**Hand-over after customer visit: offset barbecue smoker**

The customer caters for outdoor events and runs several pitches. They want a wood-fired offset smoker, with the fire in its own box beside the cooking chamber. We expect to build 40 a year.

**Cooking**
- At least 0.5 m² of clear cooking surface at one level, for 35 kg of meat spread evenly. The surface is 800 to 1,050 mm above the ground.
- The cook must be able to load and turn meat without leaning into the hot chamber.
- It holds 80 to 120 °C for 12 hours, and reaches 200 °C for baking.
- Steaks are seared over the fire itself.
- Fuel is split logs up to 500 mm long. Stoking and clearing ash must not disturb the meat.
- At least 2 litres of fat are caught outside the chamber, and can be emptied during a cook.
- One cook works it alone, in gloves. The chamber must stay open without being held.

**Around the cook**
- Room to set down a 15 kg tray in front of the chamber, and to carry 30 kg of firewood.
- Smoke leaves at least 2,000 mm above the ground.
- Their spare dial thermometers must fit: G1/2 thread, 102 mm stem. They also put a 6 mm probe into the flue gas.

**Moving and storing**
- Two people roll it over paving and through a store door 1,900 mm high and 1,100 mm wide.
- It travels on a trailer bed 3,000 mm long, and weighs at most 550 kg empty.
- It stands outdoors in rain through the season.

The designer's answer:

**Heat, meat and the size of the barrels**

The long, low cook sets the character of this product. A wood fire surges each time a log goes on, so the chamber has to store heat. I want a heavy steel shell, and the 550 kg limit says how heavy.

I start with the cooking surface. A 20 inch pipe as chamber gives a grate about 480 mm deep. With 1,058 mm of clear width that is 0.508 m², which meets 0.5 with nothing in hand. A 24 inch pipe, 610 mm across, takes grates 550 mm deep. Two of them, each 529 mm clear between its runners, give 0.58 m². I take the 24 inch pipe, 1,508 mm long, and use the 20 inch pipe for the firebox, 750 mm long. Inside they hold 418 and 143 litres, so the firebox is about a third of the chamber, which is the usual proportion.

Now the wall. Both pipes at 8 mm weigh 179 + 74 = 253 kg, and the whole smoker comes to 482 kg. At 10 mm the pipes alone add 62 kg and the margin is almost gone; at 12 mm the total is about 606 kg. A 3 mm chamber would be light, but would store only 33 kJ per degree against 88 kJ at 8 mm (179 kg × 0.49). So it is 8 mm, in S235 like nearly all the structure.

**Getting the gas across the meat**

The firebox sits 305 mm lower than the chamber at the right end, and the stack is at the left. Gas crosses the meat once. The alternative is a full-length plate under the grates that sends the gas back to a stack at the firebox end. It evens out the heat, but it adds weight and covers the floor that has to be scraped clear of fat. I use a short deflector above the throat instead. It reaches 291 mm in and shields the nearest meat from the fire.

The throat is 497 cm², or 3.5 cm² per litre of firebox. Three ports in the fuel door give 159 cm² of air, and a turning shutter closes them. At the far end a slot at grate level leads into a tapered collector, so the gas must come down to the meat before it leaves. The stack is 139.7 mm pipe with its mouth at 2,260 mm. With gas at 110 °C it draws about 1.295 m × 9.81 × (1.22 − 0.92) = 4 Pa.

The collector's floor is flush with the slot, so rain and tar run into the chamber and on to the drain. A 40 mm lip under the throat keeps fat out of the fire. The fat leaves through a spout into a bought 2.5 litre pail.

**A stack taller than the store door**

Smoke must leave above 2,000 mm and the store door is 1,900 mm high, so the stack has to come down. A lift-off stack means carrying about 15 kg of sooty pipe from shoulder height and finding a place for it. I hinge it at 1,311 mm instead. Two flanges meet face to face and a wing screw clamps them. With the screw out, the upper part folds 90° into a notched rest on the chamber. With the cap shut, the highest point is then about 1,505 mm.

**One heavy door**

The door is cut out of the chamber's own pipe, so its curve matches. Cover strips 50 mm wide straddle the 10 mm cut and lap 20 mm on each side. They are both seal and closing stop.

The door weighs 39 kg, with its centre about 245 mm in front of the hinge rod and the handle 492 mm in front. Lifting takes 383 N × 245/492 = 191 N. Two half doors would halve that, but need a post between the grates and two more edges to seal. A counterweight would also help, at the price of more mass and a moving arm behind the chamber. I keep one plain door. It passes balance at about 123° and rests on stops at 135°, so its weight holds it open.

The lid over the firebox works the same way. Under it lie a griddle and a slotted grill grate, each 250 mm square.

**Grates that come to the cook**

Each food grate is 5 mm stainless 304, because it meets food and is washed often. It slides out 411 mm in channels, until a screw under it meets the front rail; 170 mm stays engaged. The overhanging 380 mm carries (172 + 72) N × 380/550 = 169 N of meat and grate. Its two 28 mm upturned sides alone, 1,307 mm³, then see 169 × 190/1,307 = 25 MPa. A heel at the back runs under the channel's upper flange and stops the grate tipping.

**Fire, ash and hands**

The fire grate is 600 × 370 mm and 12 mm thick. The fuel mouth is 380 mm wide and flush with the firebox floor, so ash rakes straight out and the grate slides through. The fuel door has lift-off hinges and a gravity latch with a ramp that draws it tight. Latch and shutter have phenolic knobs on 75 mm stainless stems, which conduct little heat.

**The cart, and a firebox that overhangs**

I could extend the cart under the firebox, but then two rubber tyres stand below the fire. So the firebox hangs on the chamber's end. That end plate is 12 mm, which has 2.25 times the bending strength of 8 mm. I put the firebox at roughly 125 kg, centred about 555 mm outside the right castors: 69 kg·m. The other 357 kg is centred near the middle of the cart, 645 mm inside them: 230 kg·m. It stands safely.

The frame is 50 × 50 × 3 mm square tube. Bought castors of 200 mm are rated 400 kg each. If the loaded cart, about 560 kg, stands on only three of them, the worst one takes a little over half, about 310 kg. The left pair swivels and brakes.

The front shelf is 3 mm steel with 36 mm lips. The lower shelf is 3 mm aluminium tread plate on four bearers, with a 3 mm gap all round for drainage.

**Making 40 a year**

That number pays for jigs but not for large press dies or castings. Pipe, tube and angle are sawn. Plates are laser cut, with holes no smaller than the plate is thick wherever the laser makes them; hinge holes and small threaded holes are drilled. Collector wall, deflector, front shelf and grate sides are bent on a press brake. The lower shelf's treads are embossed on a turret press. Sockets, guides and plugs are turned. MIG welding joins the structure, and continuous welds seal it. The finish is oil, not paint.

**Order of assembly**

The cart is welded first. Rails, runners, deflector and ends go into the chamber, which is seated on the coped legs. The firebox follows. The lower stack is welded to the collector's roof while it can be reached all round, and the collector's floor goes on last. Door and lid are fitted shut: their hinge lugs are threaded and pinned on the rod, and only then welded, so the hinge lines itself up. After cleaning and oiling come castors, upper stack, knobs, thermometer, grates and pail.

**Check against the brief**

- Clear surface: met, 0.58 m², at about 935 mm.
- 35 kg of meat: met, pushed in or drawn out.
- Loading without leaning in: met; the last 170 mm of a drawn grate stay just inside the opening.
- 80 to 120 °C for 12 hours, and 200 °C: to be tested.
- Searing: not shown yet. Griddle and grill grate lie over the fire, 314 mm above its grate; whether they get hot enough is to be tested, and if not, their bearers must be set lower.
- Logs of 500 mm, stoking and ash: met, through the fuel door.
- Fat: met, 2.5 litres; the pail hangs outside by its bail and can be lifted off and emptied during a cook.
- Chamber stays open: met. One cook working it alone: not yet met, since the open door's handle is out of reach; 191 N at the handle is heavy too, and is to be tested.
- Tray of 15 kg: partly met. The shelf is strong enough: at the very edge, one long lip alone sees about 77 MPa. But with the door shut only 44 mm are free under its handle, so a taller tray has to wait until the door is open. Before release the shelf must be set lower, until the customer's tallest tray clears a gloved hand on the handle; I have to ask for that height.
- Wood, 30 kg: met; about 36 MPa in the lower shelf.
- Smoke outlet: met, 2,260 mm.
- Store door: met, about 1,505 mm high folded and 885 mm wide, or 1,022 mm with a castor turned crosswise.
- Trailer bed: met, 2,570 mm.
- Mass: met, 482 kg.
- Thermometer and probe: met, with a G1/2 socket and an M8 port in the collector, whose 6.6 mm core lets the 6 mm probe through.
- Two people rolling it: to be tested. At 2 to 3 % of its weight it needs 95 to 140 N.
- Rain: the cap, drain and shelf gap deal with water; how well the cover strips keep it out, and how long the oil lasts, are to be tested.

The weak spots are the price of plain hinges. Door and lid fall shut if let go short of balance. Before release each needs a device that catches it wherever it is let go. The open door's handle is 1,860 mm up and 710 mm behind the shelf's front edge, too far to reach across the hot chamber. The smoker must also come with a long hook, to draw the door over from the front until the handle is in reach. The model doesn't have these changes yet: its front shelf is still at the original height, and it has no catching device on door or lid and no hook. The chamber is level, so the last fat has to be scraped to the drain. The folded stack has no lock and must be strapped through the eye in its rest.

design.py (build123d, millimetres) builds the pieces and their assembly, and ends with product, the parts list, where each made piece names the folder of its shop programs. Its other words: bodies: what moves as one, the first standing still; joins: how the copies of a body hold; joints: a tree, each at 0 in the pose drawn; after: joints that move first; stops: copies that meet at the end of a range; rolls: how it runs on the floor; springs: their two ends; order: each copy with the way it comes from, and how far; show: about six seconds of the product at work; comes_out: pulls right out; along: threaded on before the wire is fixed; carries: the load of its use; yearly: how many are made in a year; spec: the ratings, loads, sizes and flows of such a product. Part 1 of 2:

FILE: design.py
"""Offset barbecue smoker: welded 8 mm steel, on a wheeled cart."""
from math import acos, asin, atan, cos, degrees, radians, sin, tan

from build123d import *


# Plate thicknesses
PLATE, SHEET, THIN, THICK = 8, 5, 3, 12
BEND_R, THIN_BEND_R = 6, 4  # inside radii in 5 and 3 mm sheet
CHAMFER = 0.5  # on turned pieces

# Castors, with the standard 140 x 110 plate
WHEEL_D, WHEEL_W, RIM_D, HUB_L, AXLE_D = 200, 50, 140, 54, 12
CASTOR_H, CASTOR_T, TRAIL, RACE_D, RACE_H = 235, 4, 65, 86, 14
PAD_L, PAD_W, PAD_HOLES = 140, 110, (105, 80)
AXLE_Z = WHEEL_D / 2 - CASTOR_H
PEDAL_PIVOT = (140, -32)

# Cart
TUBE, TUBE_WALL, TUBE_R = 50, 3, 5
CART_L, CART_W = 1430, 600
INNER_L, INNER_W = CART_L - 2 * TUBE, CART_W - 2 * TUBE
LEG_X, LEG_Y = (CART_L - TUBE) / 2, (CART_W - TUBE) / 2
PAD_X, PAD_Y = (CART_L - PAD_L) / 2, (CART_W - PAD_W) / 2
FRAME_Z = CASTOR_H + THICK
TREAD_Z = FRAME_Z + 40
TREAD_L, TREAD_W, TREAD_H, TREAD_PITCH, TREAD_COUNT = 30, 4, 2, 60, (22, 8)
TREAD_BARS, TREAD_STEP, DRAIN_GAP = 2, 15, 3  # bars in a block and their pitch
LOWER_SHELF = (INNER_L - 2 * DRAIN_GAP, INNER_W - 2 * DRAIN_GAP)
SHELF_BEARERS, SHELF_BEARER_PITCH = 4, 360
SHELF_Z, SHELF_L, SHELF_W, SHELF_LIP, SHELF_RELIEF = 835, 1346, 280, 36, 8
REAR_LIP_L = 1300  # between the brackets
CROWN_Z, CROWN_ARCH, CROWN_VALLEY, CROWN_BALL = 305, 30, 185, 12
CROWN_POINTS = (210, 230, 240, 275, 240, 230, 210)  # heights, evenly spaced from leg to leg
EYE_Z = 622

# Barrels, of 24 and 20 inch pipe; angles run from the front, over the top, to the back
CHAMBER_R, CHAMBER_L, CHAMBER_Z = 305, 1524, 910
FIREBOX_R, FIREBOX_L, DROP = 254, 762, 305
END_STEP = 3  # the chamber's end plates lie this far inside the shell's edge, for the corner weld
CHAMBER_SHELL_L, FIREBOX_SHELL_L = CHAMBER_L - 2 * PLATE, FIREBOX_L - THICK
FIREBOX_X, FIREBOX_Z = (CHAMBER_SHELL_L + FIREBOX_SHELL_L) / 2 + THICK, CHAMBER_Z - DROP
THROAT_LAND, THROAT_R, THROAT_BOTTOM, THROAT_TOP = 10, 45, -257, -115  # the lip under the throat is the grease dam
DEFLECTOR_W, DEFLECTOR_LEG, DEFLECTOR_ANGLE, DEFLECTOR_Z = 460, 150, 20, -100
RAIL, RAIL_T, RUNNER, RUNNER_FLANGE, RUNNER_L, RUNNER_PLAY = 30, 3, 40, 30, 578, 1.5  # angle and channel
GRATE_Z, GRATE_PITCH, GRIP_L, GRIP_H = 21, 592, 500, 34  # the food grates slide out just above the sill
SIDE_H, SIDE_R, HEEL_L, HEEL_PLAY = 28, 3, 20, 1  # their sides are bent up, and each has a heel under the runner's upper flange
GRATE_STOP_Y, GRATE_STOP_D = 130, 6  # a screw hangs under each grate, and meets the front rail
FOOD_GRATE, GRILL, FIRE_GRATE = (580, 550), (250, 250), (600, 370)
BEARER_Z, BEARER_H, BEARER_PITCH, GRILL_PITCH = 170, 35, 170, 255
NOTCH_W, NOTCH_DEPTH = 14, 8  # the bearers' horns stand in these, so that a plate can't be pushed off

# Chamber door and firebox lid
CUT_GAP, STRIP_W = 10, 50  # the cut under the strips is as wide as its end mill
DOOR_L, DOOR_FROM, DOOR_TO, DOOR_OPEN = 1196, 3.5, 83, 135
LID_L, LID_FROM, LID_TO, LID_OPEN = 540, 56, 124, 105
ROD_D, ROD_HOLE, BOSS_R, LUG_PLAY = 14, 14.5, 15, 1
ROD_PIN_D, ROD_PIN_L, ROD_PROUD, ROD_CHAMFER = 4, 30, 5, 1  # a spring pin through each arm holds the rod
DOOR_PIVOT, DOOR_LUG_X = (348, 96), 510  # radius and angle
LID_PIVOT, LID_LUG_X = (282, 138), 155
TAIL_R, DOOR_TAIL, LID_TAIL, STOP_W = 6, (-16, -31), 42, 24  # the door's tail as it lies when open
HANDLE_D, HANDLE_WALL, PLUG_D, PLUG_L, PLUG_COLLAR = 26.9, 1.6, 23, 18, 3
DOOR_HANDLE, DOOR_HANDLE_L = (-456, -17), 1032
LID_HANDLE, LID_HANDLE_L = (-255, 258), 392
BADGE, BADGE_ANGLE, BADGE_PITCH, BADGE_HOLE = 164, 50, 136, 6.6

# Thermometer in a welded socket
DIAL_X, DIAL_ANGLE, DIAL_D, STEM_D, STEM_L, STEM_HOLE = -695, 9, 84, 6.35, 102, 12
G_HALF_D, G_HALF_PITCH, G_HALF_L, SOCKET_D, SOCKET_L = 20.955, 1.814, 14, 30, 22
DIAL_Z, GLASS_Z = 14, 19

# Drain and pail
DRAIN_X, DRAIN_HOLE, SPOUT, SPOUT_DROP, SPOUT_ANGLE = -566, 30, 40, 76, 45
PEG_D, PEG_L, PEG_AT = 6, 18, 92
PAIL_TOP, PAIL_BOTTOM, PAIL_H, PAIL_WALL, BAIL_D, EAR_H = 172, 126, 142, 0.5, 3, 12
BAIL_R = PAIL_TOP / 2 + 5

FUEL_EDGE, FUEL_TOP, FUEL_CORNER, FUEL_LAP = 205, 150, 30, 15
HINGE_D, HINGE_L, HINGE_PIN, HINGE_LIFT, HINGE_RING, HINGE_PITCH, HINGE_RELIEF = 16, 80, 9, 29, 1.5, 150, 1
LATCH_PIVOT, LATCH_L, LATCH_W, LATCH_LIFT = (-35, 12), 210, 30, 10
KEEPER_AT, CATCH_AT = 140, 185  # from the latch's pivot
KNOB_SEAT, KNOB_RISE = 10, 15  # the stem is let this far into the latch's end, and rises at this angle in the bar's plane
RAMP_ANGLE, LATCH_SPARE = 15, 4  # the latch can sink this much further down the ramp, to take up play
HORN, LEAD_IN = 14, 45  # how far the catch reaches over the latch, and the slope that lifts the latch as the door shuts
KNOB_D, KNOB_FLAT, KNOB_M, KNOB_DEPTH = 32, 13, 8, 14.5  # DIN 319 C32; the flat lies below the ball's centre
KNOB_STEM_D, KNOB_STEM_L, KNOB_STEM_HOLE, KNOB_THREAD_L, RELIEF_D, RELIEF_W = 10, 75, 10.2, 13, 6.2, 3
SHUTTER_Z, SHUTTER_R, PORT_RADII, PORT_ANGLE, PORTS = -125, 122, (28, 112), 52, 3
SHUTTER_SET, SHUTTER_TURN = -75, 180 / PORTS  # wide open, one port lies under the fire grate
TAB_W, TAB_R, SHUTTER_STOP_R = 30, 140, 132
SPRING_D, SPRING_WIRE, SPRING_COILS, SPRING_FREE, SPRING_L = 18, 2, 5, 28, 20  # presses the shutter on the door with 55 N

# Collector and stack
COLLECTOR_H, COLLECTOR_L, COLLECTOR_W, COLLECTOR_NOSE, COLLECTOR_NECK = 110, 174, 430, 150, 38
EXHAUST_W, EXHAUST_H = 410, 92
PROBE_AT, PROBE_D, PROBE_L = 80, 22, 22
STACK_D, STACK_WALL, STACK_X, FOLD_Z, STACK_TOP, FOLD = 139.7, 4, -846, 1311, 2260, 90
FLANGE_R, FLANGE_W, PIN_X, PIN_HOLE, LUG_R, LUG_Y = 83, 82, 106, 10.5, 19, 20
CLAMP_R, CLAMP_ANGLE = 105, 135
REST_X, REST_W, REST_TOP = -645, 120, 1372
CAP_D, CAP_ROD_D, CAP_ROD_L, CAP_ROD_LEG, CAP_ROD_BEND, CAP_ROD_R, CAP_ROD_ANGLE = 150, 8, 595, 120, 70, 16, 200
GUIDE_D, GUIDE_BORE, GUIDE_L, GUIDE_PITCH, COLLAR_D, COLLAR_BORE, COLLAR_L = 18, 8.5, 50, 478, 16, 8.1, 10

# Fasteners
M8_HOLE = 9
WASHER_T, WAVE_T, WAVE_GAP, LOCK_NUT_H, PIVOT_PLAY = 2, 0.5, 0.7, 10, 0.3

# Sizes that follow
STACK_R, STACK_FOOT = STACK_D / 2, CHAMBER_Z + COLLECTOR_H / 2
LOWER_STACK_L, UPPER_STACK_L = FOLD_Z - PLATE - STACK_FOOT, STACK_TOP - FOLD_Z - PLATE
CAP_ARM = STACK_R + GUIDE_D / 2
CAP_SHUT = degrees(asin((STACK_R + CAP_ROD_D / 2) / CAP_ARM))  # the rod's bent end meets the stack
CAP_OPEN = 360 - 2 * CAP_SHUT
STRIP_LAP = (STRIP_W - CUT_GAP) / 2
POST_INSET = (THICK + PLATE) / 2 + LUG_PLAY
RAIL_Z = GRATE_Z - RAIL_T
RAIL_Y = ((CHAMBER_R - PLATE) ** 2 - RAIL_Z**2) ** 0.5
HEEL_H = RUNNER - 2 * RAIL_T - HEEL_PLAY
GRATE_Y = round(((CHAMBER_R - PLATE - SIDE_R) ** 2 - (GRATE_Z + HEEL_H - SIDE_R) ** 2) ** 0.5 + SIDE_R - FOOD_GRATE[1] / 2, 1)  # pushed home against the back wall
GRATE_OUT = GRATE_Y + GRATE_STOP_Y - GRATE_STOP_D / 2 + RAIL_Y - RAIL
FIRE_Z = (RAIL + SHEET) / 2 - ((FIREBOX_R - PLATE) ** 2 / 2 - (RAIL - SHEET) ** 2 / 4) ** 0.5  # both toes of a fire runner meet the shell
HINGE_Y = FUEL_EDGE + HINGE_D / 2
FUEL_OPEN = 180 + degrees(atan(PLATE / (FIREBOX_R - HINGE_Y)))  # the door meets the end plate's rim
BADGE_STEP = degrees(BADGE_PITCH / 2 / (CHAMBER_R + THIN / 2))
SPOUT_L = SPOUT_DROP / sin(radians(SPOUT_ANGLE))
COLLECTOR_SLANT = Vector(COLLECTOR_L - COLLECTOR_NECK, (COLLECTOR_NOSE - COLLECTOR_W) / 2)
LOW = (Align.CENTER, Align.CENTER, Align.MIN)
HIGH = (Align.CENTER, Align.CENTER, Align.MAX)
SIDES = (-1, 1)


def around(r, angle):
    """A point (y, z) on a barrel's section."""
    return Vector(-r * cos(radians(angle)), r * sin(radians(angle)))


def on_barrel(r, angle, x=0):
    """A place on a barrel, with z pointing outward."""
    return Rot(90 - angle, 0, 0) * Pos(x, 0, r)


def turned(point, angle):
    return Vector(point).rotate(Axis.Z, angle)


def span(width, r):
    """The angle that a width takes up on a radius."""
    return degrees(width / r)


def hull(*circles):
    """The outline round circles, each given as (centre, radius)."""
    with BuildSketch() as outline:
        for centre, r in circles:
            with Locations(centre):
                Circle(r)
        make_hull()
    return outline.sketch


def folded(points, thickness, inside_r):
    """The section of a bent sheet, from its middle line."""
    with BuildSketch() as section:
        with BuildLine():
            FilletPolyline(*points, radius=inside_r + thickness / 2)
        trace(line_width=thickness)
    return section.sketch


def rolled(inside_r, thickness, length, start, end):
    """A panel rolled about x, between two angles."""
    with BuildPart() as panel:
        with BuildSketch(Plane.XY.rotated((-start, 0, 0))):
            with Locations((0, -inside_r - thickness / 2)):
                Rectangle(length, thickness)
        revolve(axis=-Axis.X, revolution_arc=end - start)
    return panel.part


def pipe(d, bore, length):
    with BuildPart() as piece:
        Cylinder(d / 2, length, align=LOW)
        if bore:
            Hole(bore / 2)
    return piece.part


def bush(d, bore, length):
    with BuildPart() as piece:
        add(pipe(d, bore, length))
        chamfer(piece.edges().group_by(Axis.Z)[-1].sort_by(SortBy.RADIUS)[-1], CHAMFER)
    return piece.part


def square_tube(length, side=TUBE):
    with BuildPart() as tube:
        with BuildSketch():
            RectangleRounded(side, side, TUBE_R)
            offset(amount=-TUBE_WALL, mode=Mode.SUBTRACT)
        extrude(amount=length)
    return tube.part


def angle_bar(length, wall=RAIL_T):
    with BuildPart() as bar:
        with BuildSketch(Plane.YZ):
            Polygon((0, 0), (RAIL, 0), (RAIL, wall), (wall, wall), (wall, RAIL), (0, RAIL), align=None)
        extrude(amount=length / 2, both=True)
    return bar.part


# ---- Cart

def make_leg():
    with BuildPart() as leg:
        add(square_tube(SHELF_Z - FRAME_Z))
        with Locations((0, LEG_Y, CHAMBER_Z - FRAME_Z)):  # coped to the chamber
            Cylinder(CHAMBER_R, 2 * TUBE, rotation=(0, 90, 0), mode=Mode.SUBTRACT)
    return leg.part


def make_long_rail():
    return square_tube(INNER_L)


def make_cross_rail():
    return square_tube(INNER_W)


def make_castor_pad():
    with BuildPart() as pad:
        with BuildSketch():
            RectangleRounded(PAD_L, PAD_W, TUBE_R)
        extrude(amount=THICK)
        with GridLocations(*PAD_HOLES, 2, 2):  # M10, the castor's 105 x 80 pattern
            Hole(10 / 2)
    return pad.part


def tread_grids():
    """The treads lie in chequered blocks: for each bar of a block, the middle of its grid, its count and its angle."""
    across, deep = TREAD_COUNT
    return [(turned((0, (bar - (TREAD_BARS - 1) / 2) * TREAD_STEP), angle), count, angle)
            for count, angle in (((across, deep), 45), ((across - 1, deep - 1), -45)) for bar in range(TREAD_BARS)]


def make_lower_shelf():
    with BuildPart() as tread:
        with BuildSketch():
            SlotOverall(TREAD_L + 2 * TREAD_H, TREAD_W + 2 * TREAD_H)
        extrude(amount=TREAD_H, taper=45)
    places = [Pos(middle) * at * Rot(0, 0, angle) for middle, count, angle in tread_grids()
              for at in GridLocations(TREAD_PITCH, TREAD_PITCH, *count)]
    with BuildPart() as shelf:
        Box(*LOWER_SHELF, THIN, align=LOW)
        add([Pos(0, 0, THIN) * at * tread.part for at in places])
        add([at * tread.part for at in places], mode=Mode.SUBTRACT)
    return shelf.part


def make_shelf_bearer():
    return angle_bar(INNER_W)


def make_front_shelf():
    """The origin lies on top, in the middle."""
    mid, side, edge = -THIN / 2, (SHELF_L - THIN) / 2, (SHELF_W - THIN) / 2
    with BuildPart() as shelf:
        with BuildSketch(Plane.XZ):
            add(folded([(-side, -SHELF_LIP), (-side, mid), (side, mid), (side, -SHELF_LIP)], THIN, THIN_BEND_R))
        extrude(amount=SHELF_W / 2 - SHELF_RELIEF, both=True)
        for y, length in ((-edge, SHELF_L - 2 * SHELF_RELIEF), (edge, REAR_LIP_L)):
            with BuildSketch(Plane.YZ):
                add(folded([(0, mid), (y, mid), (y, -SHELF_LIP)], THIN, THIN_BEND_R))
            extrude(amount=length / 2, both=True)
    return shelf.part


def make_shelf_bracket():
    """Drawn about the chamber's axis."""
    top, tip, heel, depth, band = SHELF_Z - THIN - CHAMBER_Z, -535, -INNER_W / 2 - 8, 162, 28
    with BuildPart() as bracket:
        with BuildSketch(Plane.YZ):
            with BuildLine():
                Polyline((tip, top - SHELF_LIP), (tip, top), (heel, top), (heel, top - depth))
                RadiusArc((heel, top - depth), (tip, top - SHELF_LIP), 360)
            outline = make_face()
            Circle(CHAMBER_R, mode=Mode.SUBTRACT)
            with BuildSketch(mode=Mode.SUBTRACT) as window:
                add(offset(outline, -band, mode=Mode.PRIVATE))
                split(bisect_by=Plane.YZ.offset(-CART_W / 2 - 40), keep=Keep.BOTTOM)
                fillet(window.vertices(), 6)
        extrude(amount=PLATE / 2, both=True)
    return bracket.part


def make_crown_panel():
    half, neck, flank = INNER_W / 2, 3.5, 12
    pitch = 2 * half / (len(CROWN_POINTS) - 1)
    points = [(k * pitch - half, z) for k, z in enumerate(CROWN_POINTS)]
    edge = [at for (y0, z0), (y1, z1) in zip(points, points[1:])
            for at in ((y0 + neck, z0), (y0 + flank, CROWN_VALLEY), (y1 - flank, CROWN_VALLEY), (y1 - neck, z1))]
    with BuildPart() as panel:
        with BuildSketch(Plane.YZ) as outline:
            with BuildLine():
                Polyline((-half, 0), points[0], *edge, points[-1], (half, 0))
                ThreePointArc((half, 0), (0, CROWN_ARCH), (-half, 0))
            make_face()
            fillet(outline.vertices().filter_by_position(Axis.Y, CROWN_VALLEY - 1, CROWN_VALLEY + 1), 26)
            with Locations(*points[1:-1]):
                Circle(CROWN_BALL)
            add(hull(((0, CROWN_VALLEY + 5), 3), *[((side * 20, CROWN_VALLEY - 28), 3) for side in SIDES]), mode=Mode.SUBTRACT)
        extrude(amount=SHEET / 2, both=True)
    return panel.part


def make_tool_eye():
    with BuildPart() as eye:
        with BuildSketch(Plane.XZ):
            add(hull(((-14, 4), 14), ((0, -18), 4), ((0, 14), 4)))
            split(bisect_by=Plane.YZ, keep=Keep.BOTTOM)
            with Locations((-14, 4)):
                Circle(9, mode=Mode.SUBTRACT)
        extrude(amount=SHEET / 2, both=True)
    return eye.part


# ---- Chamber, drawn about its axis

def shell(r, length, opening, start, end):
    """A length of pipe, less its hatch and the cut round it."""
    with BuildPart() as cut:
        add(rolled(r - 2 * PLATE, 3 * PLATE, opening, start, end))
        fillet(cut.edges().sort_by(SortBy.LENGTH)[:4], CUT_GAP / 2)
    with BuildPart() as barrel:
        Cylinder(r, length, rotation=(0, -90, 0))
        Cylinder(r - PLATE, length, rotation=(0, -90, 0), mode=Mode.SUBTRACT)
        add(cut.part, mode=Mode.SUBTRACT)
    return barrel.part


def hatch(r, opening, start, end):
    """The panel that is cut out of a barrel, and so has its curve."""
    with BuildPart() as panel:
        with BuildSketch(Plane.YZ):
            Polygon((0, 0), around(2 * r, end), around(2 * r, start), align=None)
            offset(amount=-CUT_GAP)
            Circle(r, mode=Mode.INTERSECT)
            Circle(r - PLATE, mode=Mode.SUBTRACT)
        extrude(amount=opening / 2 - CUT_GAP, both=True)
    return panel.part


def side_strip(r, thickness, start, end):
    lap = span(STRIP_LAP, r)
    return rolled(r, thickness, STRIP_W, start - lap, end + lap)


def edge_strip(opening, thickness):
    with BuildPart() as strip:
        Box(opening - CUT_GAP - STRIP_W, STRIP_W, thickness, align=LOW)
    return strip.part


def over_cuts(r, start, end):
    """Where the two flat strips lie: each bridges the cut, and bears on both its edges."""
    half = span(CUT_GAP / 2, r)
    return [on_barrel(r * cos(radians(half)), angle) for angle in (start + half, end - half)]


def make_chamber_shell():
    with BuildPart() as barrel:
        add(shell(CHAMBER_R, CHAMBER_SHELL_L, DOOR_L, DOOR_FROM, DOOR_TO))
        with Locations(on_barrel(CHAMBER_R, DIAL_ANGLE, DIAL_X)):
            Hole(STEM_HOLE / 2, 2 * PLATE)
        with Locations(on_barrel(CHAMBER_R, 270, DRAIN_X)):
            Hole(DRAIN_HOLE / 2, 2 * PLATE)
    return barrel.part


def make_exhaust_end():
    with BuildPart() as end:
        with BuildSketch(Plane.YZ):
            Circle(CHAMBER_R - END_STEP)
            with Locations((0, SHEET + (EXHAUST_H - COLLECTOR_H) / 2)):  # flush with the collector's floor, which drains into the chamber
                RectangleRounded(EXHAUST_W, EXHAUST_H, 10, mode=Mode.SUBTRACT)
        extrude(amount=-PLATE)
    return end.part


def make_throat_plate():
    """Closes both the chamber and the firebox."""
    with BuildSketch() as throat:
        Circle(CHAMBER_R - PLATE - THROAT_LAND)
        with Locations((0, -DROP)):
            Circle(FIREBOX_R - PLATE - THROAT_LAND, mode=Mode.INTERSECT)
        with Locations((0, (THROAT_TOP + THROAT_BOTTOM) / 2)):
            Rectangle(2 * CHAMBER_R, THROAT_TOP - THROAT_BOTTOM, mode=Mode.INTERSECT)
        offset(amount=-THROAT_R)  # rounds the corners
        offset(amount=THROAT_R)
    with BuildPart() as plate:
        with BuildSketch(Plane.YZ):
            Circle(CHAMBER_R - END_STEP + THROAT_R)
            with Locations((0, -DROP)):
                Circle(FIREBOX_R - END_STEP + THROAT_R)
            offset(amount=-THROAT_R)  # rounds the waist
            add(throat.sketch, mode=Mode.SUBTRACT)
        extrude(amount=THICK)  # the whole firebox hangs on it
    return plate.part


def deflector_line():
    knee = Vector(-DEFLECTOR_LEG, 0)
    return [(0, 0), knee, knee + turned(knee, DEFLECTOR_ANGLE)]


def make_deflector():
    with BuildPart() as deflector:
        with BuildSketch(Plane.XZ):
            add(folded(deflector_line(), SHEET, BEND_R))
        extrude(amount=DEFLECTOR_W / 2, both=True)
    return deflector.part


def make_grate_rail():
    return angle_bar(CHAMBER_SHELL_L)


def make_grate_runner():
    """A channel from front to back; its upper flange keeps a drawn grate from tipping."""
    with BuildPart() as runner:
        with BuildSketch(Plane.YZ):
            Rectangle(RUNNER, RUNNER_FLANGE, align=(Align.CENTER, Align.MIN))
            with Locations((0, RAIL_T)):
                Rectangle(RUNNER - 2 * RAIL_T, RUNNER_FLANGE, align=(Align.CENTER, Align.MIN), mode=Mode.SUBTRACT)
        extrude(amount=RUNNER_L / 2, both=True)
    return runner.part


def notches(size, bearer_pitch):
    with BuildSketch() as cuts:
        with GridLocations(bearer_pitch, size[1], 2, 2):
            Rectangle(NOTCH_W, 2 * NOTCH_DEPTH)
    return cuts.sketch


def grate(size, thickness, slot, pitch, rows, bearer_pitch=None):
    """A plate with rows of slots along y."""
    border, bridge = 20, 14
    row = (size[1] - 2 * border + bridge) / rows
    with BuildPart() as plate:
        with BuildSketch():
            RectangleRounded(*size, 8)
            with GridLocations(pitch, row, (size[0] - 2 * border) // pitch + 1, rows):
                SlotOverall(row - bridge, slot, rotation=90, mode=Mode.SUBTRACT)
            if bearer_pitch:
                add(notches(size, bearer_pitch), mode=Mode.SUBTRACT)
        extrude(amount=thickness)
    return plate.part

def grip_line():
    """The middle line (y, z) of the lip that is bent up at a food grate's front."""
    edge = -FOOD_GRATE[1] / 2
    front = edge - BEND_R - 2 * SHEET
    return [(edge, SHEET / 2), (front, SHEET / 2), (front, GRIP_H)]


def side_line():
    """The middle line (x, z) of the flange that is bent up along a food grate's side."""
    side = (FOOD_GRATE[0] - SHEET) / 2
    return [(side - BEND_R - 3 * SHEET, SHEET / 2), (side, SHEET / 2), (side, HEEL_H)]


def side_outline():
    """That flange (y, z). It is lower than its heel, so that the grate can be tilted over its stop and taken out."""
    back = FOOD_GRATE[1] / 2
    with BuildSketch() as outline:
        Polygon((-back, 0), (back, 0), (back, HEEL_H), (back - HEEL_L, HEEL_H), (back - 2 * HEEL_L, SIDE_H), (-back, SIDE_H), align=None)
        fillet(outline.vertices().filter_by_position(Axis.Y, SIDE_H - 1, HEEL_H + 1), SIDE_R)
    return outline.sketch


def food_grid():
    """Its bars run from side to side, between the bends."""
    return Rot(0, 0, 90) * grate((FOOD_GRATE[1], FOOD_GRATE[0] - 2 * (BEND_R + SHEET)), SHEET, slot=18, pitch=26, rows=2)


def make_food_grate():
    with BuildPart() as rack:
        with BuildSketch(Plane.XZ):
            add(folded(side_line(), SHEET, BEND_R))
        extrude(amount=FOOD_GRATE[1] / 2, both=True)
        with BuildSketch(Plane.YZ):
            add(side_outline())
        extrude(amount=FOOD_GRATE[0], mode=Mode.INTERSECT)
        mirror(about=Plane.YZ)
        add(food_grid())
        with BuildSketch(Plane.YZ):
            add(folded(grip_line(), SHEET, BEND_R))
        extrude(amount=GRIP_L / 2, both=True)
        with Locations((0, GRATE_STOP_Y)):
            Hole(GRATE_STOP_D / 2)  # M6
    return rack.part


def make_dial_socket():
    return bush(SOCKET_D, G_HALF_D, SOCKET_L)  # tapped G1/2


def make_spout():
    """Both ends are cut level."""
    level = Plane.XY.rotated((0, 90 - SPOUT_ANGLE, 0))
    with BuildPart() as spout:
        with Locations((0, 0, -SPOUT_L - SPOUT)):
            add(square_tube(SPOUT_L + 2 * SPOUT, SPOUT))
        split(bisect_by=level, keep=Keep.BOTTOM)
        split(bisect_by=level.offset(-SPOUT_DROP), keep=Keep.TOP)
    return spout.part


def make_pail_peg():
    return pipe(PEG_D, 0, PEG_L)


# ---- Chamber door

def hinge_post(r, pivot, heel):
    """The fixed half of a hinge; its foot reaches back to the angle heel, and is welded on the side away from the arm."""
    with BuildPart() as post:
        with BuildSketch(Plane.YZ):
            add(hull((around(*pivot), BOSS_R), (around(r, pivot[1] - 1), BOSS_R), (around(r, heel), 8)))
            Circle(r, mode=Mode.SUBTRACT)
            with Locations(around(*pivot)):
                Circle(ROD_HOLE / 2, mode=Mode.SUBTRACT)
        extrude(amount=PLATE / 2, both=True)
    return post.part


def hinge_arm(r, pivot, knee, foot, tail):
    """The moving half of a hinge: it arches over the cover strip, and its tail is the stop."""
    boss, knee = (around(*pivot), BOSS_R), (around(*knee), BOSS_R - 1)
    with BuildPart() as arm:
        with BuildSketch(Plane.YZ):
            add(hull(boss, (boss[0] + tail, TAIL_R)))
            add(hull(boss, knee))
            add(hull(knee, (around(r, foot), BOSS_R + 2)))
            Circle(r, mode=Mode.SUBTRACT)
            with Locations(boss[0]):
                Circle(ROD_HOLE / 2, mode=Mode.SUBTRACT)
        extrude(amount=THICK / 2, both=True)
        with Locations((0, boss[0].X, boss[0].Y)):
            Hole(ROD_PIN_D / 2, ROD_PIN_L)
    return arm.part


def hinge_rod(lug_x):
    """With its two pins driven out it pulls free, and the hatch comes off."""
    with BuildPart() as rod:
        Cylinder(ROD_D / 2, 2 * (lug_x + ROD_PROUD) + THICK, rotation=(0, 90, 0))
        chamfer(rod.edges().filter_by(GeomType.CIRCLE), ROD_CHAMFER)
        with GridLocations(2 * lug_x, 0, 2, 1):
            Hole(ROD_PIN_D / 2)
    return rod.part


def badge_places(r):
    """The badge's four screws."""
    return [on_barrel(r, BADGE_ANGLE + up * BADGE_STEP, side * BADGE_PITCH / 2) for up in SIDES for side in SIDES]


def make_door():
    with BuildPart() as door:
        add(hatch(CHAMBER_R, DOOR_L, DOOR_FROM, DOOR_TO))
        with Locations(*badge_places(CHAMBER_R)):
            Hole(6 / 2, 2 * PLATE)  # M6
    return door.part


def make_door_side_strip():
    return side_strip(CHAMBER_R, THIN, DOOR_FROM, DOOR_TO)


def make_door_edge_strip():
    return edge_strip(DOOR_L, THIN)


def make_door_post():
    return hinge_post(CHAMBER_R, DOOR_PIVOT, heel=116)


def make_door_arm():
    return hinge_arm(CHAMBER_R, DOOR_PIVOT, knee=(335, 76.5), foot=71.5, tail=turned(DOOR_TAIL, DOOR_OPEN))


def make_door_stop():
    face = around(*DOOR_PIVOT) + Vector(DOOR_TAIL) + Vector(-TAIL_R, 5)
    with BuildPart() as stop:
        with BuildSketch(Plane.YZ):
            with Locations(face):
                Rectangle(STOP_W, 2 * STOP_W, align=Align.MAX)
            Circle(CHAMBER_R, mode=Mode.SUBTRACT)
        extrude(amount=THICK / 2, both=True)
    return stop.part


def make_door_rod():
    return hinge_rod(DOOR_LUG_X)


def make_door_bracket():
    grip, boss = Vector(DOOR_HANDLE), 19
    tip, heel, nose = around(CHAMBER_R - 2, 31), around(CHAMBER_R - 2, 11.5), grip + Vector(-boss, 0)
    with BuildPart() as bracket:
        with BuildSketch(Plane.YZ):
            with BuildLine():
                RadiusArc(nose, tip, 215)
                Polyline(tip, heel, heel + Vector(-16, 0), grip + turned((boss, 0), -60), nose)
            make_face()
            with Locations(grip):
                Circle(boss)
                Circle(M8_HOLE / 2, mode=Mode.SUBTRACT)
            Circle(CHAMBER_R, mode=Mode.SUBTRACT)
        extrude(amount=PLATE / 2, both=True)
    return bracket.part


def make_door_handle():
    return pipe(HANDLE_D, HANDLE_D - 2 * HANDLE_WALL, DOOR_HANDLE_L - 2 * PLUG_COLLAR)


def make_handle_plug():
    """It enters a raw tube with play; its collar seats on the tube's end and is welded to it."""
    with BuildPart() as plug:
        add(bush(PLUG_D, 8, PLUG_L))  # tapped M8
        add(pipe(HANDLE_D, 8, PLUG_COLLAR))
    return plug.part


def make_badge():
    half = span(BADGE / 2, CHAMBER_R + THIN / 2)
    with BuildPart() as badge:
        add(rolled(CHAMBER_R, THIN, BADGE, BADGE_ANGLE - half, BADGE_ANGLE + half))
        with Locations(*badge_places(CHAMBER_R)):
            Hole(BADGE_HOLE / 2, 2 * THIN)
    return badge.part


# ---- Firebox, drawn about its axis

def make_firebox_shell():
    return shell(FIREBOX_R, FIREBOX_SHELL_L, LID_L, LID_FROM, LID_TO)


def fuel_outline(r, inset):
    """The fuel door, or the mouth under it: straight at the top and the sides, and round like the barrel below."""
    with BuildSketch() as outline:
        with Locations((0, FUEL_TOP - inset)):
            RectangleRounded(2 * (FUEL_EDGE - inset), 2 * r, FUEL_CORNER - inset, align=(Align.CENTER, Align.MAX))
        Circle(r, mode=Mode.INTERSECT)
    return outline.sketch


def make_firebox_end():
    """The mouth is flush with the floor, so that ash rakes straight out and the fire grate slides through."""
    with BuildPart() as end:
        with BuildSketch(Plane.YZ):
            Circle(FIREBOX_R)
            add(fuel_outline(FIREBOX_R - PLATE, FUEL_LAP), mode=Mode.SUBTRACT)
        extrude(amount=-PLATE)
    return end.part


def make_bearer():
    """A bar across the firebox, with a seat for the griddle or the grill grate."""
    with BuildPart() as bar:
        with BuildSketch(Plane.YZ):
            Circle(FIREBOX_R - PLATE)
            with Locations((0, BEARER_Z + PLATE)):
                Rectangle(2 * FIREBOX_R, BEARER_H, align=(Align.CENTER, Align.MAX), mode=Mode.INTERSECT)
                Rectangle(GRILL[1] - 2 * NOTCH_DEPTH + 4, 2 * PLATE, mode=Mode.SUBTRACT)
        extrude(amount=PLATE / 2, both=True)
    return bar.part


def make_griddle():
    with BuildPart() as griddle:
        with BuildSketch():
            RectangleRounded(*GRILL, 8)
            add(notches(GRILL, BEARER_PITCH), mode=Mode.SUBTRACT)
            with Locations((0, 20 - GRILL[1] / 2)):  # for a lifting hook
                SlotOverall(50, 12, mode=Mode.SUBTRACT)
        extrude(amount=PLATE)
    return griddle.part


def make_grill_grate():
    return grate(GRILL, PLATE, slot=14, pitch=25, rows=1, bearer_pitch=BEARER_PITCH)


def make_fire_runner():
    return angle_bar(FIREBOX_SHELL_L, SHEET)


def make_fire_grate():
    """Its long edges slide on the runners, and every bar spans between them."""
    return grate(FIRE_GRATE, THICK, slot=20, pitch=39, rows=1)


def make_lid():
    return hatch(FIREBOX_R, LID_L, LID_FROM, LID_TO)


def make_lid_side_strip():
    return side_strip(FIREBOX_R, SHEET, LID_FROM, LID_TO)


def make_lid_edge_strip():
    return edge_strip(LID_L, SHEET)


def make_lid_post():
    return hinge_post(FIREBOX_R, LID_PIVOT, heel=148)


def make_lid_arm():
    r, angle = LID_PIVOT  # the tail lands on the shell when the lid is open
    lean = degrees(acos((r**2 + LID_TAIL**2 - (FIREBOX_R + TAIL_R) ** 2) / (2 * r * LID_TAIL)))
    tail = turned(around(-LID_TAIL, angle), lean + LID_OPEN)
    return hinge_arm(FIREBOX_R, LID_PIVOT, knee=(280, 115), foot=110, tail=tail)


def make_lid_rod():
    return hinge_rod(LID_LUG_X)


def make_lid_bracket():
    with BuildPart() as bracket:
        with BuildSketch(Plane.YZ):
            add(hull((LID_HANDLE, 19), ((-145, 262), 15), (around(FIREBOX_R - 4, 79), 6), (around(FIREBOX_R + 2, 68), 5)))
            Circle(FIREBOX_R, mode=Mode.SUBTRACT)
            with Locations(LID_HANDLE):
                Circle(M8_HOLE / 2, mode=Mode.SUBTRACT)
        extrude(amount=PLATE / 2, both=True)
    return bracket.part


def make_lid_handle():
    return pipe(HANDLE_D, HANDLE_D - 2 * HANDLE_WALL, LID_HANDLE_L - 2 * PLUG_COLLAR)


# ---- Fuel door; x is the product's y, and z points out of the firebox

def air_ports():
    inner, outer = PORT_RADII
    with BuildSketch() as port:
        Circle(outer)
        Circle(inner, mode=Mode.SUBTRACT)
        Polygon((0, 0), turned((2 * outer, 0), -PORT_ANGLE / 2), turned((2 * outer, 0), PORT_ANGLE / 2), align=None, mode=Mode.INTERSECT)
        fillet(port.vertices(), 6)
    with BuildSketch() as ports:
        with PolarLocations(0, PORTS):
            add(port.sketch)
    return ports.sketch


def shutter_stops():
    beside = degrees(asin((TAB_W / 2 + 5) / SHUTTER_STOP_R))
    return [Vector(0, SHUTTER_Z) + turned((0, SHUTTER_STOP_R), SHUTTER_SET + angle) for angle in (-beside, SHUTTER_TURN + beside)]


def make_fuel_door():
    with BuildPart() as door:
        with BuildSketch():
            add(fuel_outline(FIREBOX_R, 0))
            with Locations(*[(FUEL_EDGE, side * HINGE_PITCH / 2 - HINGE_L / 4) for side in SIDES]):  # clears the hinges' fixed halves
                Rectangle(2 * HINGE_RELIEF, HINGE_L / 2 + 2 * HINGE_RING, mode=Mode.SUBTRACT)
            with Locations((0, SHUTTER_Z)):
                add(air_ports(), rotation=SHUTTER_SET, mode=Mode.SUBTRACT)
        extrude(amount=PLATE)
        with Locations(LATCH_PIVOT, (0, SHUTTER_Z)):
            Hole(PIN_HOLE / 2)
        with Locations(*shutter_stops()):
            Hole(6 / 2)  # M6
    return door.part


def make_shutter():
    with BuildPart() as shutter:
        with BuildSketch():
            Circle(SHUTTER_R)
            SlotCenterPoint((0, TAB_R / 2), (0, TAB_R), TAB_W)
            add(air_ports(), mode=Mode.SUBTRACT)
        extrude(amount=SHEET)
        Hole(PIN_HOLE / 2)
        with Locations((0, TAB_R)):
            Hole(KNOB_STEM_HOLE / 2)
    return shutter.part


def make_shutter_spring():
    return pipe(SPRING_D, SPRING_D - 2 * SPRING_WIRE, SPRING_L)


def latch_stem():
    """The stem's foot, with z along it. The knob lies beyond the catch and in the bar's plane, so that lifting it doesn't twist the bar."""
    return Pos(LATCH_W / 2 - LATCH_L, 0, SHEET / 2) * Rot(0, 0, -KNOB_RISE) * Rot(0, -90, 0) * Pos(0, 0, LATCH_W / 2 - KNOB_SEAT)


def make_latch():
    with BuildPart() as latch:
        with BuildSketch():
            SlotCenterPoint((LATCH_W / 4 - LATCH_L / 2, 0), (0, 0), LATCH_W)
        extrude(amount=SHEET)
        Hole(PIN_HOLE / 2)
        with Locations(latch_stem()):
            Box(KNOB_STEM_HOLE, KNOB_STEM_HOLE, KNOB_SEAT, align=LOW, mode=Mode.SUBTRACT)
    return latch.part


def make_knob_stem():
    """Stainless conducts little, and holds the knob away from the hot door."""
    with BuildPart() as stem:
        Cylinder(KNOB_STEM_D / 2, KNOB_STEM_L, align=LOW)
        with Locations((0, 0, KNOB_STEM_L)):
            Cylinder(RELIEF_D / 2, RELIEF_W, align=LOW)
        with Locations((0, 0, KNOB_STEM_L + RELIEF_W)):
            Cylinder(KNOB_M / 2, KNOB_THREAD_L - RELIEF_W, align=LOW)  # M8
        chamfer(stem.edges().sort_by(Axis.Z)[-1], 2 * CHAMFER)
    return stem.part


def make_keeper():
    """A bridge over the latch, which ends its lift, and its fall when the door is open."""
    low = -LATCH_W / 2 - LATCH_SPARE * KEEPER_AT / CATCH_AT
    high = LATCH_W / 2 / cos(radians(LATCH_LIFT)) + (KEEPER_AT + PLATE / 2) * tan(radians(LATCH_LIFT))
    with BuildPart() as keeper:
        with BuildSketch(Plane.YZ) as outline:
            with Locations(((low + high) / 2, 0)):
                Rectangle(high - low + 24, SHEET + LUG_PLAY + PLATE, align=(Align.CENTER, Align.MIN))
                fillet(outline.vertices().group_by(Axis.Y)[-1], 5)
                Rectangle(high - low, 2 * (SHEET + LUG_PLAY), mode=Mode.SUBTRACT)
        extrude(amount=PLATE / 2, both=True)
    return keeper.part


def make_catch():
    """As the door shuts, the latch rides up the lead-in and drops down the ramp, which draws the door tight."""
    edge, bottom, back, back_h, land = -LATCH_W / 2, -70, 38, 6, 1.5
    ramp = [Vector(edge + at, PLATE + SHEET + at * tan(radians(RAMP_ANGLE))) for at in (-LATCH_SPARE, HORN)]
    tip, rise = ramp[1] + Vector(0, land), HORN + LATCH_SPARE + LUG_PLAY
    nose = tip + Vector(-rise, rise / tan(radians(LEAD_IN)))
    with BuildPart() as catch:
        with BuildSketch(Plane.YZ):
            Polygon((bottom, 0), (back, 0), (back, back_h), (ramp[0].X, back_h), *ramp, tip, nose, (bottom, tip.Y + back_h), align=None)
        extrude(amount=PLATE / 2, both=True)
    return catch.part


# ---- Collector and stack

def collector_corners(inset=0):
    """The collector's plan, from the end plate outward and back."""
    slant = COLLECTOR_SLANT.get_angle(Vector(1, 0))
    neck = COLLECTOR_NECK - inset * tan(radians(slant / 2))
    nose = COLLECTOR_NOSE / 2 - inset * tan(radians(45 - slant / 2))
    front = [(0, inset - COLLECTOR_W / 2), (-neck, inset - COLLECTOR_W / 2), (inset - COLLECTOR_L, -nose)]
    return front + [(x, -y) for x, y in reversed(front)]


def probe_place():
    """On the collector's slanted front, with z pointing outward."""
    along = COLLECTOR_SLANT.normalized()
    return Plane(Vector(-COLLECTOR_L, -COLLECTOR_NOSE / 2) + along * PROBE_AT, x_dir=(0, 0, 1), z_dir=turned(along, -90)).location


def make_collector_wall():
    with BuildPart() as wall:
        with BuildSketch():
            add(folded(collector_corners(SHEET / 2), SHEET, BEND_R))
        extrude(amount=COLLECTOR_H / 2 - SHEET, both=True)
        with Locations(probe_place()):
            Hole(M8_HOLE / 2, 2 * SHEET)
    return wall.part


def make_collector_floor():
    with BuildPart() as floor:
        with BuildSketch() as outline:
            Polygon(*reversed(collector_corners()), align=None)
            fillet(outline.vertices().filter_by_position(Axis.X, -COLLECTOR_L - 1, -1), BEND_R + SHEET)
        extrude(amount=SHEET)
    return floor.part


def make_collector_roof():
    with BuildPart() as roof:
        add(make_collector_floor())
        with Locations((STACK_X + CHAMBER_L / 2, 0)):
            Hole(STACK_R - STACK_WALL)
    return roof.part


def make_probe_boss():
    return bush(PROBE_D, 8, PROBE_L)  # tapped M8: a port for a flue probe, shut by a wing screw


def make_lower_stack():
    return pipe(STACK_D, STACK_D - 2 * STACK_WALL, LOWER_STACK_L)


def make_upper_stack():
    return pipe(STACK_D, STACK_D - 2 * STACK_WALL, UPPER_STACK_L)


def flange(clamp_hole):
    clamp = turned((CLAMP_R, 0), CLAMP_ANGLE)
    with BuildPart() as ring:
        with BuildSketch():
            Circle(FLANGE_R)
            Rectangle(FLANGE_R + 1, FLANGE_W, align=(Align.MIN, Align.CENTER))  # seat of the lugs
            add(hull((clamp, 14), (clamp * 0.7, 24)))
            Circle(STACK_R - STACK_WALL, mode=Mode.SUBTRACT)
        extrude(amount=PLATE)
        with Locations(clamp):
            Hole(clamp_hole / 2)
    return ring.part


def make_lower_flange():
    return flange(8)  # tapped M8


def make_upper_flange():
    return flange(M8_HOLE)


def make_stack_lug():
    """Drawn about the pin; it stands on the upper flange, or upside down under the lower one."""
    back = -38
    with BuildPart() as lug:
        with BuildSketch(Plane.XZ):
            add(hull(((0, 0), LUG_R), ((back + 4, 22), 4), ((back + 4, PLATE - 4), 4)))
            with Locations((1 - LUG_R, PLATE)):
                Rectangle(2 * LUG_R, 2 * LUG_R, align=Align.MAX, mode=Mode.SUBTRACT)
            Circle(PIN_HOLE / 2, mode=Mode.SUBTRACT)
        extrude(amount=PLATE / 2, both=True)
    return lug.part


def make_stack_hook():
    """Drawn about the pin."""
    root, centre, r, band = STACK_R - PIN_X, Vector(46, -19), 13.5, 9
    with BuildPart() as hook:
        with BuildSketch(Plane.XZ):
            Polygon((root, -PLATE), (root, -30), (0, -26), centre + Vector(0, -r - band / 2), centre + Vector(0, band / 2 - r), (10, -PLATE), align=None)
            SlotArc(Edge.make_circle(r, Plane(centre), -90, 110), band)
        extrude(amount=PLATE / 2, both=True)
    return hook.part


def make_stack_rest():
    """Drawn about the chamber's axis."""
    top = REST_TOP - CHAMBER_Z
    with BuildPart() as rest:
        with BuildSketch(Plane.YZ):
            Rectangle(REST_W, top, align=(Align.CENTER, Align.MIN))
            Circle(CHAMBER_R, mode=Mode.SUBTRACT)
            with Locations((0, FOLD_Z + PIN_X - CHAMBER_Z)):  # cradle of the folded stack
                Circle(STACK_R, mode=Mode.SUBTRACT)
            add(hull(((0, top - 95), 20), ((0, top - 48), 4)), mode=Mode.SUBTRACT)
        extrude(amount=PLATE / 2, both=True)
    return rest.part


def make_cap():
    """Drawn about its rod."""
    with BuildPart() as cap:
        with BuildSketch():
            add(hull(((CAP_ARM, 0), CAP_D / 2), ((0, 0), 12)))
        extrude(amount=SHEET)
        Hole(COLLAR_BORE / 2)
    return cap.part


def make_cap_rod():
    """Its bent end is the stop, and reaches far enough past the flue for a glove."""
    with BuildPart() as rod:
        with BuildLine() as path:
            Line((0, 0, 0), (0, 0, -CAP_ROD_L))
            with BuildLine(Plane.XZ):
                bend = JernArc((0, -CAP_ROD_L), (0, -1), CAP_ROD_R, CAP_ROD_BEND)
                Line(bend @ 1, bend @ 1 + (bend % 1) * CAP_ROD_LEG)
        with BuildSketch():
            Circle(CAP_ROD_D / 2)
        sweep(path=path.line)
    return rod.part


def make_rod_guide():
    return bush(GUIDE_D, GUIDE_BORE, GUIDE_L)


def make_rod_collar():  # it sets the squeeze of the wave washer
    with BuildPart() as collar:
        add(bush(COLLAR_D, COLLAR_BORE, COLLAR_L))
        with Locations(Location((COLLAR_D / 2, 0, COLLAR_L / 2), (0, 90, 0))):
            Hole(4 / 2, COLLAR_D / 2)  # M4
    return collar.part


# ---- Bought parts

def hex_bolt(length):  # M10
    with BuildPart() as bolt:
        with BuildSketch():
            RegularPolygon(16 / 2, 6, major_radius=False)
        extrude(amount=6.4)
        Cylinder(10 / 2, length, align=HIGH)
    return bolt.part


def nut(d, flats, height):
    with BuildPart() as piece:
        with BuildSketch():
            RegularPolygon(flats / 2, 6, major_radius=False)
            Circle(d / 2, mode=Mode.SUBTRACT)
        extrude(amount=height)
    return piece.part


def socket_screw(d, length, head_d, head_h, key, crown):
    with BuildPart() as screw:
        Cylinder(head_d / 2, head_h, align=LOW)
        fillet(screw.edges().sort_by(Axis.Z)[-1], crown)
        Cylinder(d / 2, length, align=HIGH)
        with BuildSketch(Plane.XY.offset(head_h)):
            RegularPolygon(key / 2, 6, major_radius=False)
        extrude(amount=-head_h / 2, mode=Mode.SUBTRACT)
    return screw.part

def make_set_screw():
    with BuildPart() as screw:
        Cylinder(4 / 2, 4, align=HIGH)
    return screw.part


def make_wing_screw():  # M8 x 16
    with BuildPart() as screw:
        Cone(8, 6.25, 10, align=LOW)
        with BuildSketch(Plane.XZ):
            for side in SIDES:
                add(hull(((side * 13, 13.5), 6.5), ((side * 3, 5), 3)))
        extrude(amount=2, both=True)
        Cylinder(8 / 2, 16, align=HIGH)
    return screw.part


def make_knob():
    with BuildPart() as knob:
        with Locations((0, 0, KNOB_FLAT)):
            Sphere(KNOB_D / 2)
        split(bisect_by=Plane.XY)
        Cylinder(KNOB_M / 2, KNOB_DEPTH, align=LOW, mode=Mode.SUBTRACT)
    return knob.part


def hinge_half(side):
    with BuildPart() as half:
        with Locations((0, 0, side * (HINGE_L + HINGE_RING) / 4)):
            Cylinder(HINGE_D / 2, (HINGE_L - HINGE_RING) / 2)
        fillet(half.edges().filter_by(GeomType.CIRCLE).sort_by(Axis.Z)[-1 if side > 0 else 0], 6)
        with Locations((0, 0, -HINGE_RING / 2)):
            if side < 0:
                Cylinder(HINGE_PIN / 2, HINGE_LIFT + HINGE_RING, align=LOW)
            else:
                Cylinder(HINGE_PIN / 2 + 0.1, HINGE_LIFT + 2 * HINGE_RING, align=LOW, mode=Mode.SUBTRACT)
    return half.part


def make_thermometer():
    """The origin lies where it seats on the socket."""
    with BuildPart() as case:
        Cylinder(G_HALF_D / 2, G_HALF_L, align=HIGH)
        Cylinder(STEM_D / 2, STEM_L, align=HIGH)
        with BuildSketch():
            RegularPolygon(24 / 2, 6, major_radius=False)
        extrude(amount=9)
        with Locations((0, 0, 9)):
            Cylinder(DIAL_D / 2, 13, align=LOW)
        fillet(case.edges().filter_by(GeomType.CIRCLE).sort_by(SortBy.RADIUS)[-2:], 2)
        with Locations((0, 0, DIAL_Z)):
            Cylinder(DIAL_D / 2 - 4, 10, align=LOW, mode=Mode.SUBTRACT)
    return case.part


def make_dial():
    with BuildPart() as dial:
        Cylinder(DIAL_D / 2 - 4, 1, align=LOW)
        with BuildSketch(Plane.XY.offset(1)):
            with PolarLocations(29, 29, start_angle=-50, angular_range=280, endpoint=True):
                Rectangle(8, 1)
        extrude(amount=-0.4, mode=Mode.SUBTRACT)
    return dial.part


def make_pointer():
    with BuildPart() as pointer:
        with BuildSketch():
            Polygon((-16, -2), (28, 0), (-16, 2), align=None)
            Circle(4)
        extrude(amount=1)
    return pointer.part


def make_pail():
    """The origin lies between the ears' holes."""
    rim, top, bottom = -EAR_H, PAIL_TOP / 2, PAIL_BOTTOM / 2
    with BuildPart() as pail:
        with BuildSketch(Plane.XZ):
            Polygon((0, rim - PAIL_H), (bottom, rim - PAIL_H), (top, rim), (0, rim), align=None)
            with Locations(*[(top + (bottom - top) * f - 1, rim - PAIL_H * f) for f in (0.42, 0.52)]):  # beads
                Circle(3)
            Polygon((0, rim - PAIL_H + PAIL_WALL), (bottom - PAIL_WALL, rim - PAIL_H + PAIL_WALL), (top - PAIL_WALL, rim), (0, rim), align=None, mode=Mode.SUBTRACT)
            with Locations((top, rim)):
                Circle(2.5)
        revolve(axis=Axis.Z)
        for side in SIDES:
            with BuildSketch(Plane.XZ.offset(side * top)):
                add(hull(((0, 0), 7), ((0, rim - 4), 10)))
                Circle(BAIL_D / 2 + 0.5, mode=Mode.SUBTRACT)
            extrude(amount=0.75, both=True)
    return pail.part


def make_bail():
    with BuildPart() as bail:
        with BuildSketch(Plane.XY):
            with Locations((0, BAIL_R)):
                Circle(BAIL_D / 2)
        revolve(axis=Axis.X, revolution_arc=180)
        for side in SIDES:
            with Locations((0, side * (BAIL_R - 4), 0)):
                Cylinder(BAIL_D / 2 - 0.1, 13, rotation=(90, 0, 0))
    return bail.part


def castor_plate():
    with BuildPart() as plate:
        with BuildSketch():
            RectangleRounded(PAD_L, PAD_W, 10)
            with GridLocations(*PAD_HOLES, 2, 2):
                Circle(11 / 2, mode=Mode.SUBTRACT)
        extrude(amount=-CASTOR_T)
    return plate.part


def axle_bolt():
    with BuildPart() as axle:
        with BuildSketch(Plane.XZ):
            RegularPolygon(19 / 2, 6, major_radius=False)
        extrude(amount=HUB_L / 2 + CASTOR_T + 8, both=True)
        Box(30, HUB_L, 30, mode=Mode.SUBTRACT)
        Cylinder(AXLE_D / 2, HUB_L, rotation=(90, 0, 0))
    return axle.part


def make_swivel_plate():
    crown = CASTOR_T + RACE_H + CASTOR_T
    with BuildPart() as plate:
        add(castor_plate())
        Cylinder(RACE_D / 2, CASTOR_T + RACE_H / 2, align=HIGH)  # upper race
        Cylinder(7, crown + 0.2, align=HIGH)  # king pin, riveted under the fork
        with Locations((0, 0, -crown - 0.2)):
            Cylinder(11, 3, align=HIGH)
    return plate.part


def make_swivel_fork():
    top, x, z = -CASTOR_T - RACE_H, *PEDAL_PIVOT
    with BuildPart() as fork:
        with BuildSketch(Plane.XZ) as side:
            Polygon((-RACE_D / 2, top), (-RACE_D / 2 + 8, top - 32), (TRAIL - 22, AXLE_Z - 18), (TRAIL + 26, AXLE_Z - 18),
                    (TRAIL + 22, z - 20), (x + 25, z - 8), (x + 25, z + 4), (x - 25, top), align=None)
            fillet(side.vertices().sort_by(Axis.Y)[:3], 12)
        extrude(amount=HUB_L / 2 + CASTOR_T, both=True)
        with Locations((0, 0, top - CASTOR_T)):
            Box(2 * WHEEL_D, HUB_L, WHEEL_D, align=HIGH, mode=Mode.SUBTRACT)
        with Locations((x - 25 + WHEEL_D / 2, 0, top)):  # the crown is open above the pedal
            Box(WHEEL_D, HUB_L, RACE_H, mode=Mode.SUBTRACT)
        with Locations((0, 0, top)):
            Cylinder(RACE_D / 2, RACE_H / 2, align=LOW)  # lower race
        Hole(7.1)
        with Locations((TRAIL, 0, AXLE_Z)):
            add(axle_bolt())
        with Locations((x, 0, z)):
            Cylinder(2.5, HUB_L + 2 * CASTOR_T + 2, rotation=(90, 0, 0))
    return fork.part


def make_pedal():
    pivot = Vector(PEDAL_PIVOT)
    with BuildPart() as pedal:
        with BuildSketch(Plane.XZ):
            add(hull((pivot, 6), (pivot + Vector(30, 0), 3)))
            add(hull((pivot + Vector(30, 0), 3), (pivot + Vector(55, 12), 2)))
            with Locations(pivot):
                Circle(2.6, mode=Mode.SUBTRACT)
        extrude(amount=HUB_L / 2 - 0.3, both=True)
    return pedal.part


def make_fixed_fork():
    with BuildPart() as fork:
        with BuildSketch(Plane.XZ):
            add(hull(((0, AXLE_Z), 22), ((0, AXLE_Z + 50), 41)))
            Rectangle(82, -AXLE_Z - 50, align=(Align.CENTER, Align.MAX))
        extrude(amount=HUB_L / 2 + CASTOR_T, both=True)
        with BuildSketch(Plane.XZ):  # pressed rib
            with Locations((0, AXLE_Z / 2 - 10)):
                SlotOverall(-AXLE_Z + 16, 36, rotation=90)
        extrude(amount=HUB_L / 2 + CASTOR_T + 2, both=True)
        Box(PAD_L, HUB_L, WHEEL_D, align=HIGH, mode=Mode.SUBTRACT)
        add(castor_plate())
        with Locations((0, 0, AXLE_Z)):
            add(axle_bolt())
    return fork.part


def make_wheel():
    with BuildPart() as wheel:
        with BuildSketch(Plane.XZ):
            Circle(RIM_D / 2)
        extrude(amount=WHEEL_W / 2 - 2, both=True)
        for side in SIDES:
            with BuildSketch(Plane.XZ.offset(side * 4)):
                with PolarLocations(0, 5, start_angle=-90):
                    Polygon((28, -8), (62, -20), (62, 20), (28, 8), align=None)
            extrude(amount=side * WHEEL_W, mode=Mode.SUBTRACT)
        Cylinder(20, HUB_L - 0.4, rotation=(90, 0, 0))
        Cylinder(AXLE_D / 2 + 0.1, HUB_L, rotation=(90, 0, 0), mode=Mode.SUBTRACT)
    return wheel.part


def make_tyre():
    with BuildPart() as tyre:
        Cylinder(WHEEL_D / 2, WHEEL_W, rotation=(90, 0, 0))
        fillet(tyre.edges().filter_by(GeomType.CIRCLE), 9)
        Cylinder(RIM_D / 2, WHEEL_W, rotation=(90, 0, 0), mode=Mode.SUBTRACT)
    return tyre.part


# ---- Places

CHAMBER, FIREBOX = Pos(0, 0, CHAMBER_Z), Pos(FIREBOX_X, 0, FIREBOX_Z)
FUEL = Plane((CHAMBER_L / 2 + FIREBOX_L, 0, FIREBOX_Z), x_dir=(0, 1, 0), z_dir=(1, 0, 0)).location
COLLECTOR = Pos(-CHAMBER_L / 2, 0, CHAMBER_Z)
STACK_JOINT = Pos(STACK_X, 0, FOLD_Z)
STACK_PIN = STACK_JOINT * Pos(PIN_X, 0, 0)
CLAMP = STACK_JOINT * Rot(0, 0, CLAMP_ANGLE) * Pos(CLAMP_R, 0, PLATE) * Rot(0, 0, 90)
CAP = Pos(STACK_X, 0, STACK_TOP) * Rot(0, 0, CAP_ROD_ANGLE) * Pos(CAP_ARM, 0, 0) * Rot(0, 0, 180)
COLLAR = CAP * Pos(0, 0, -GUIDE_L - WAVE_GAP - COLLAR_L) * Rot(0, 0, 180)
DIAL = CHAMBER * on_barrel(CHAMBER_R + SOCKET_L, DIAL_ANGLE, DIAL_X)
DOOR_AXIS, LID_AXIS = CHAMBER * Pos(on_barrel(*DOOR_PIVOT).position), FIREBOX * Pos(on_barrel(*LID_PIVOT).position)
DOOR_GRIP, LID_GRIP = CHAMBER * Pos(0, *DOOR_HANDLE), FIREBOX * Pos(0, *LID_HANDLE)
LATCH = FUEL * Pos(*LATCH_PIVOT, PLATE)
SHUTTER = FUEL * Pos(0, SHUTTER_Z, PLATE)
SHUTTER_OPEN = SHUTTER * Rot(0, 0, SHUTTER_SET)
KNOB_STEMS = [LATCH * latch_stem(), SHUTTER_OPEN * Pos(0, TAB_R, 0)]
GRATES = [CHAMBER * Pos(side * GRATE_PITCH / 2, 0, GRATE_Z) for side in SIDES]
HINGES = [FUEL * Pos(HINGE_Y, side * HINGE_PITCH / 2, PLATE) * Rot(-90, 0, 0) for side in SIDES]
SWIVELS = [Pos(-PAD_X, side * PAD_Y, CASTOR_H) for side in SIDES]
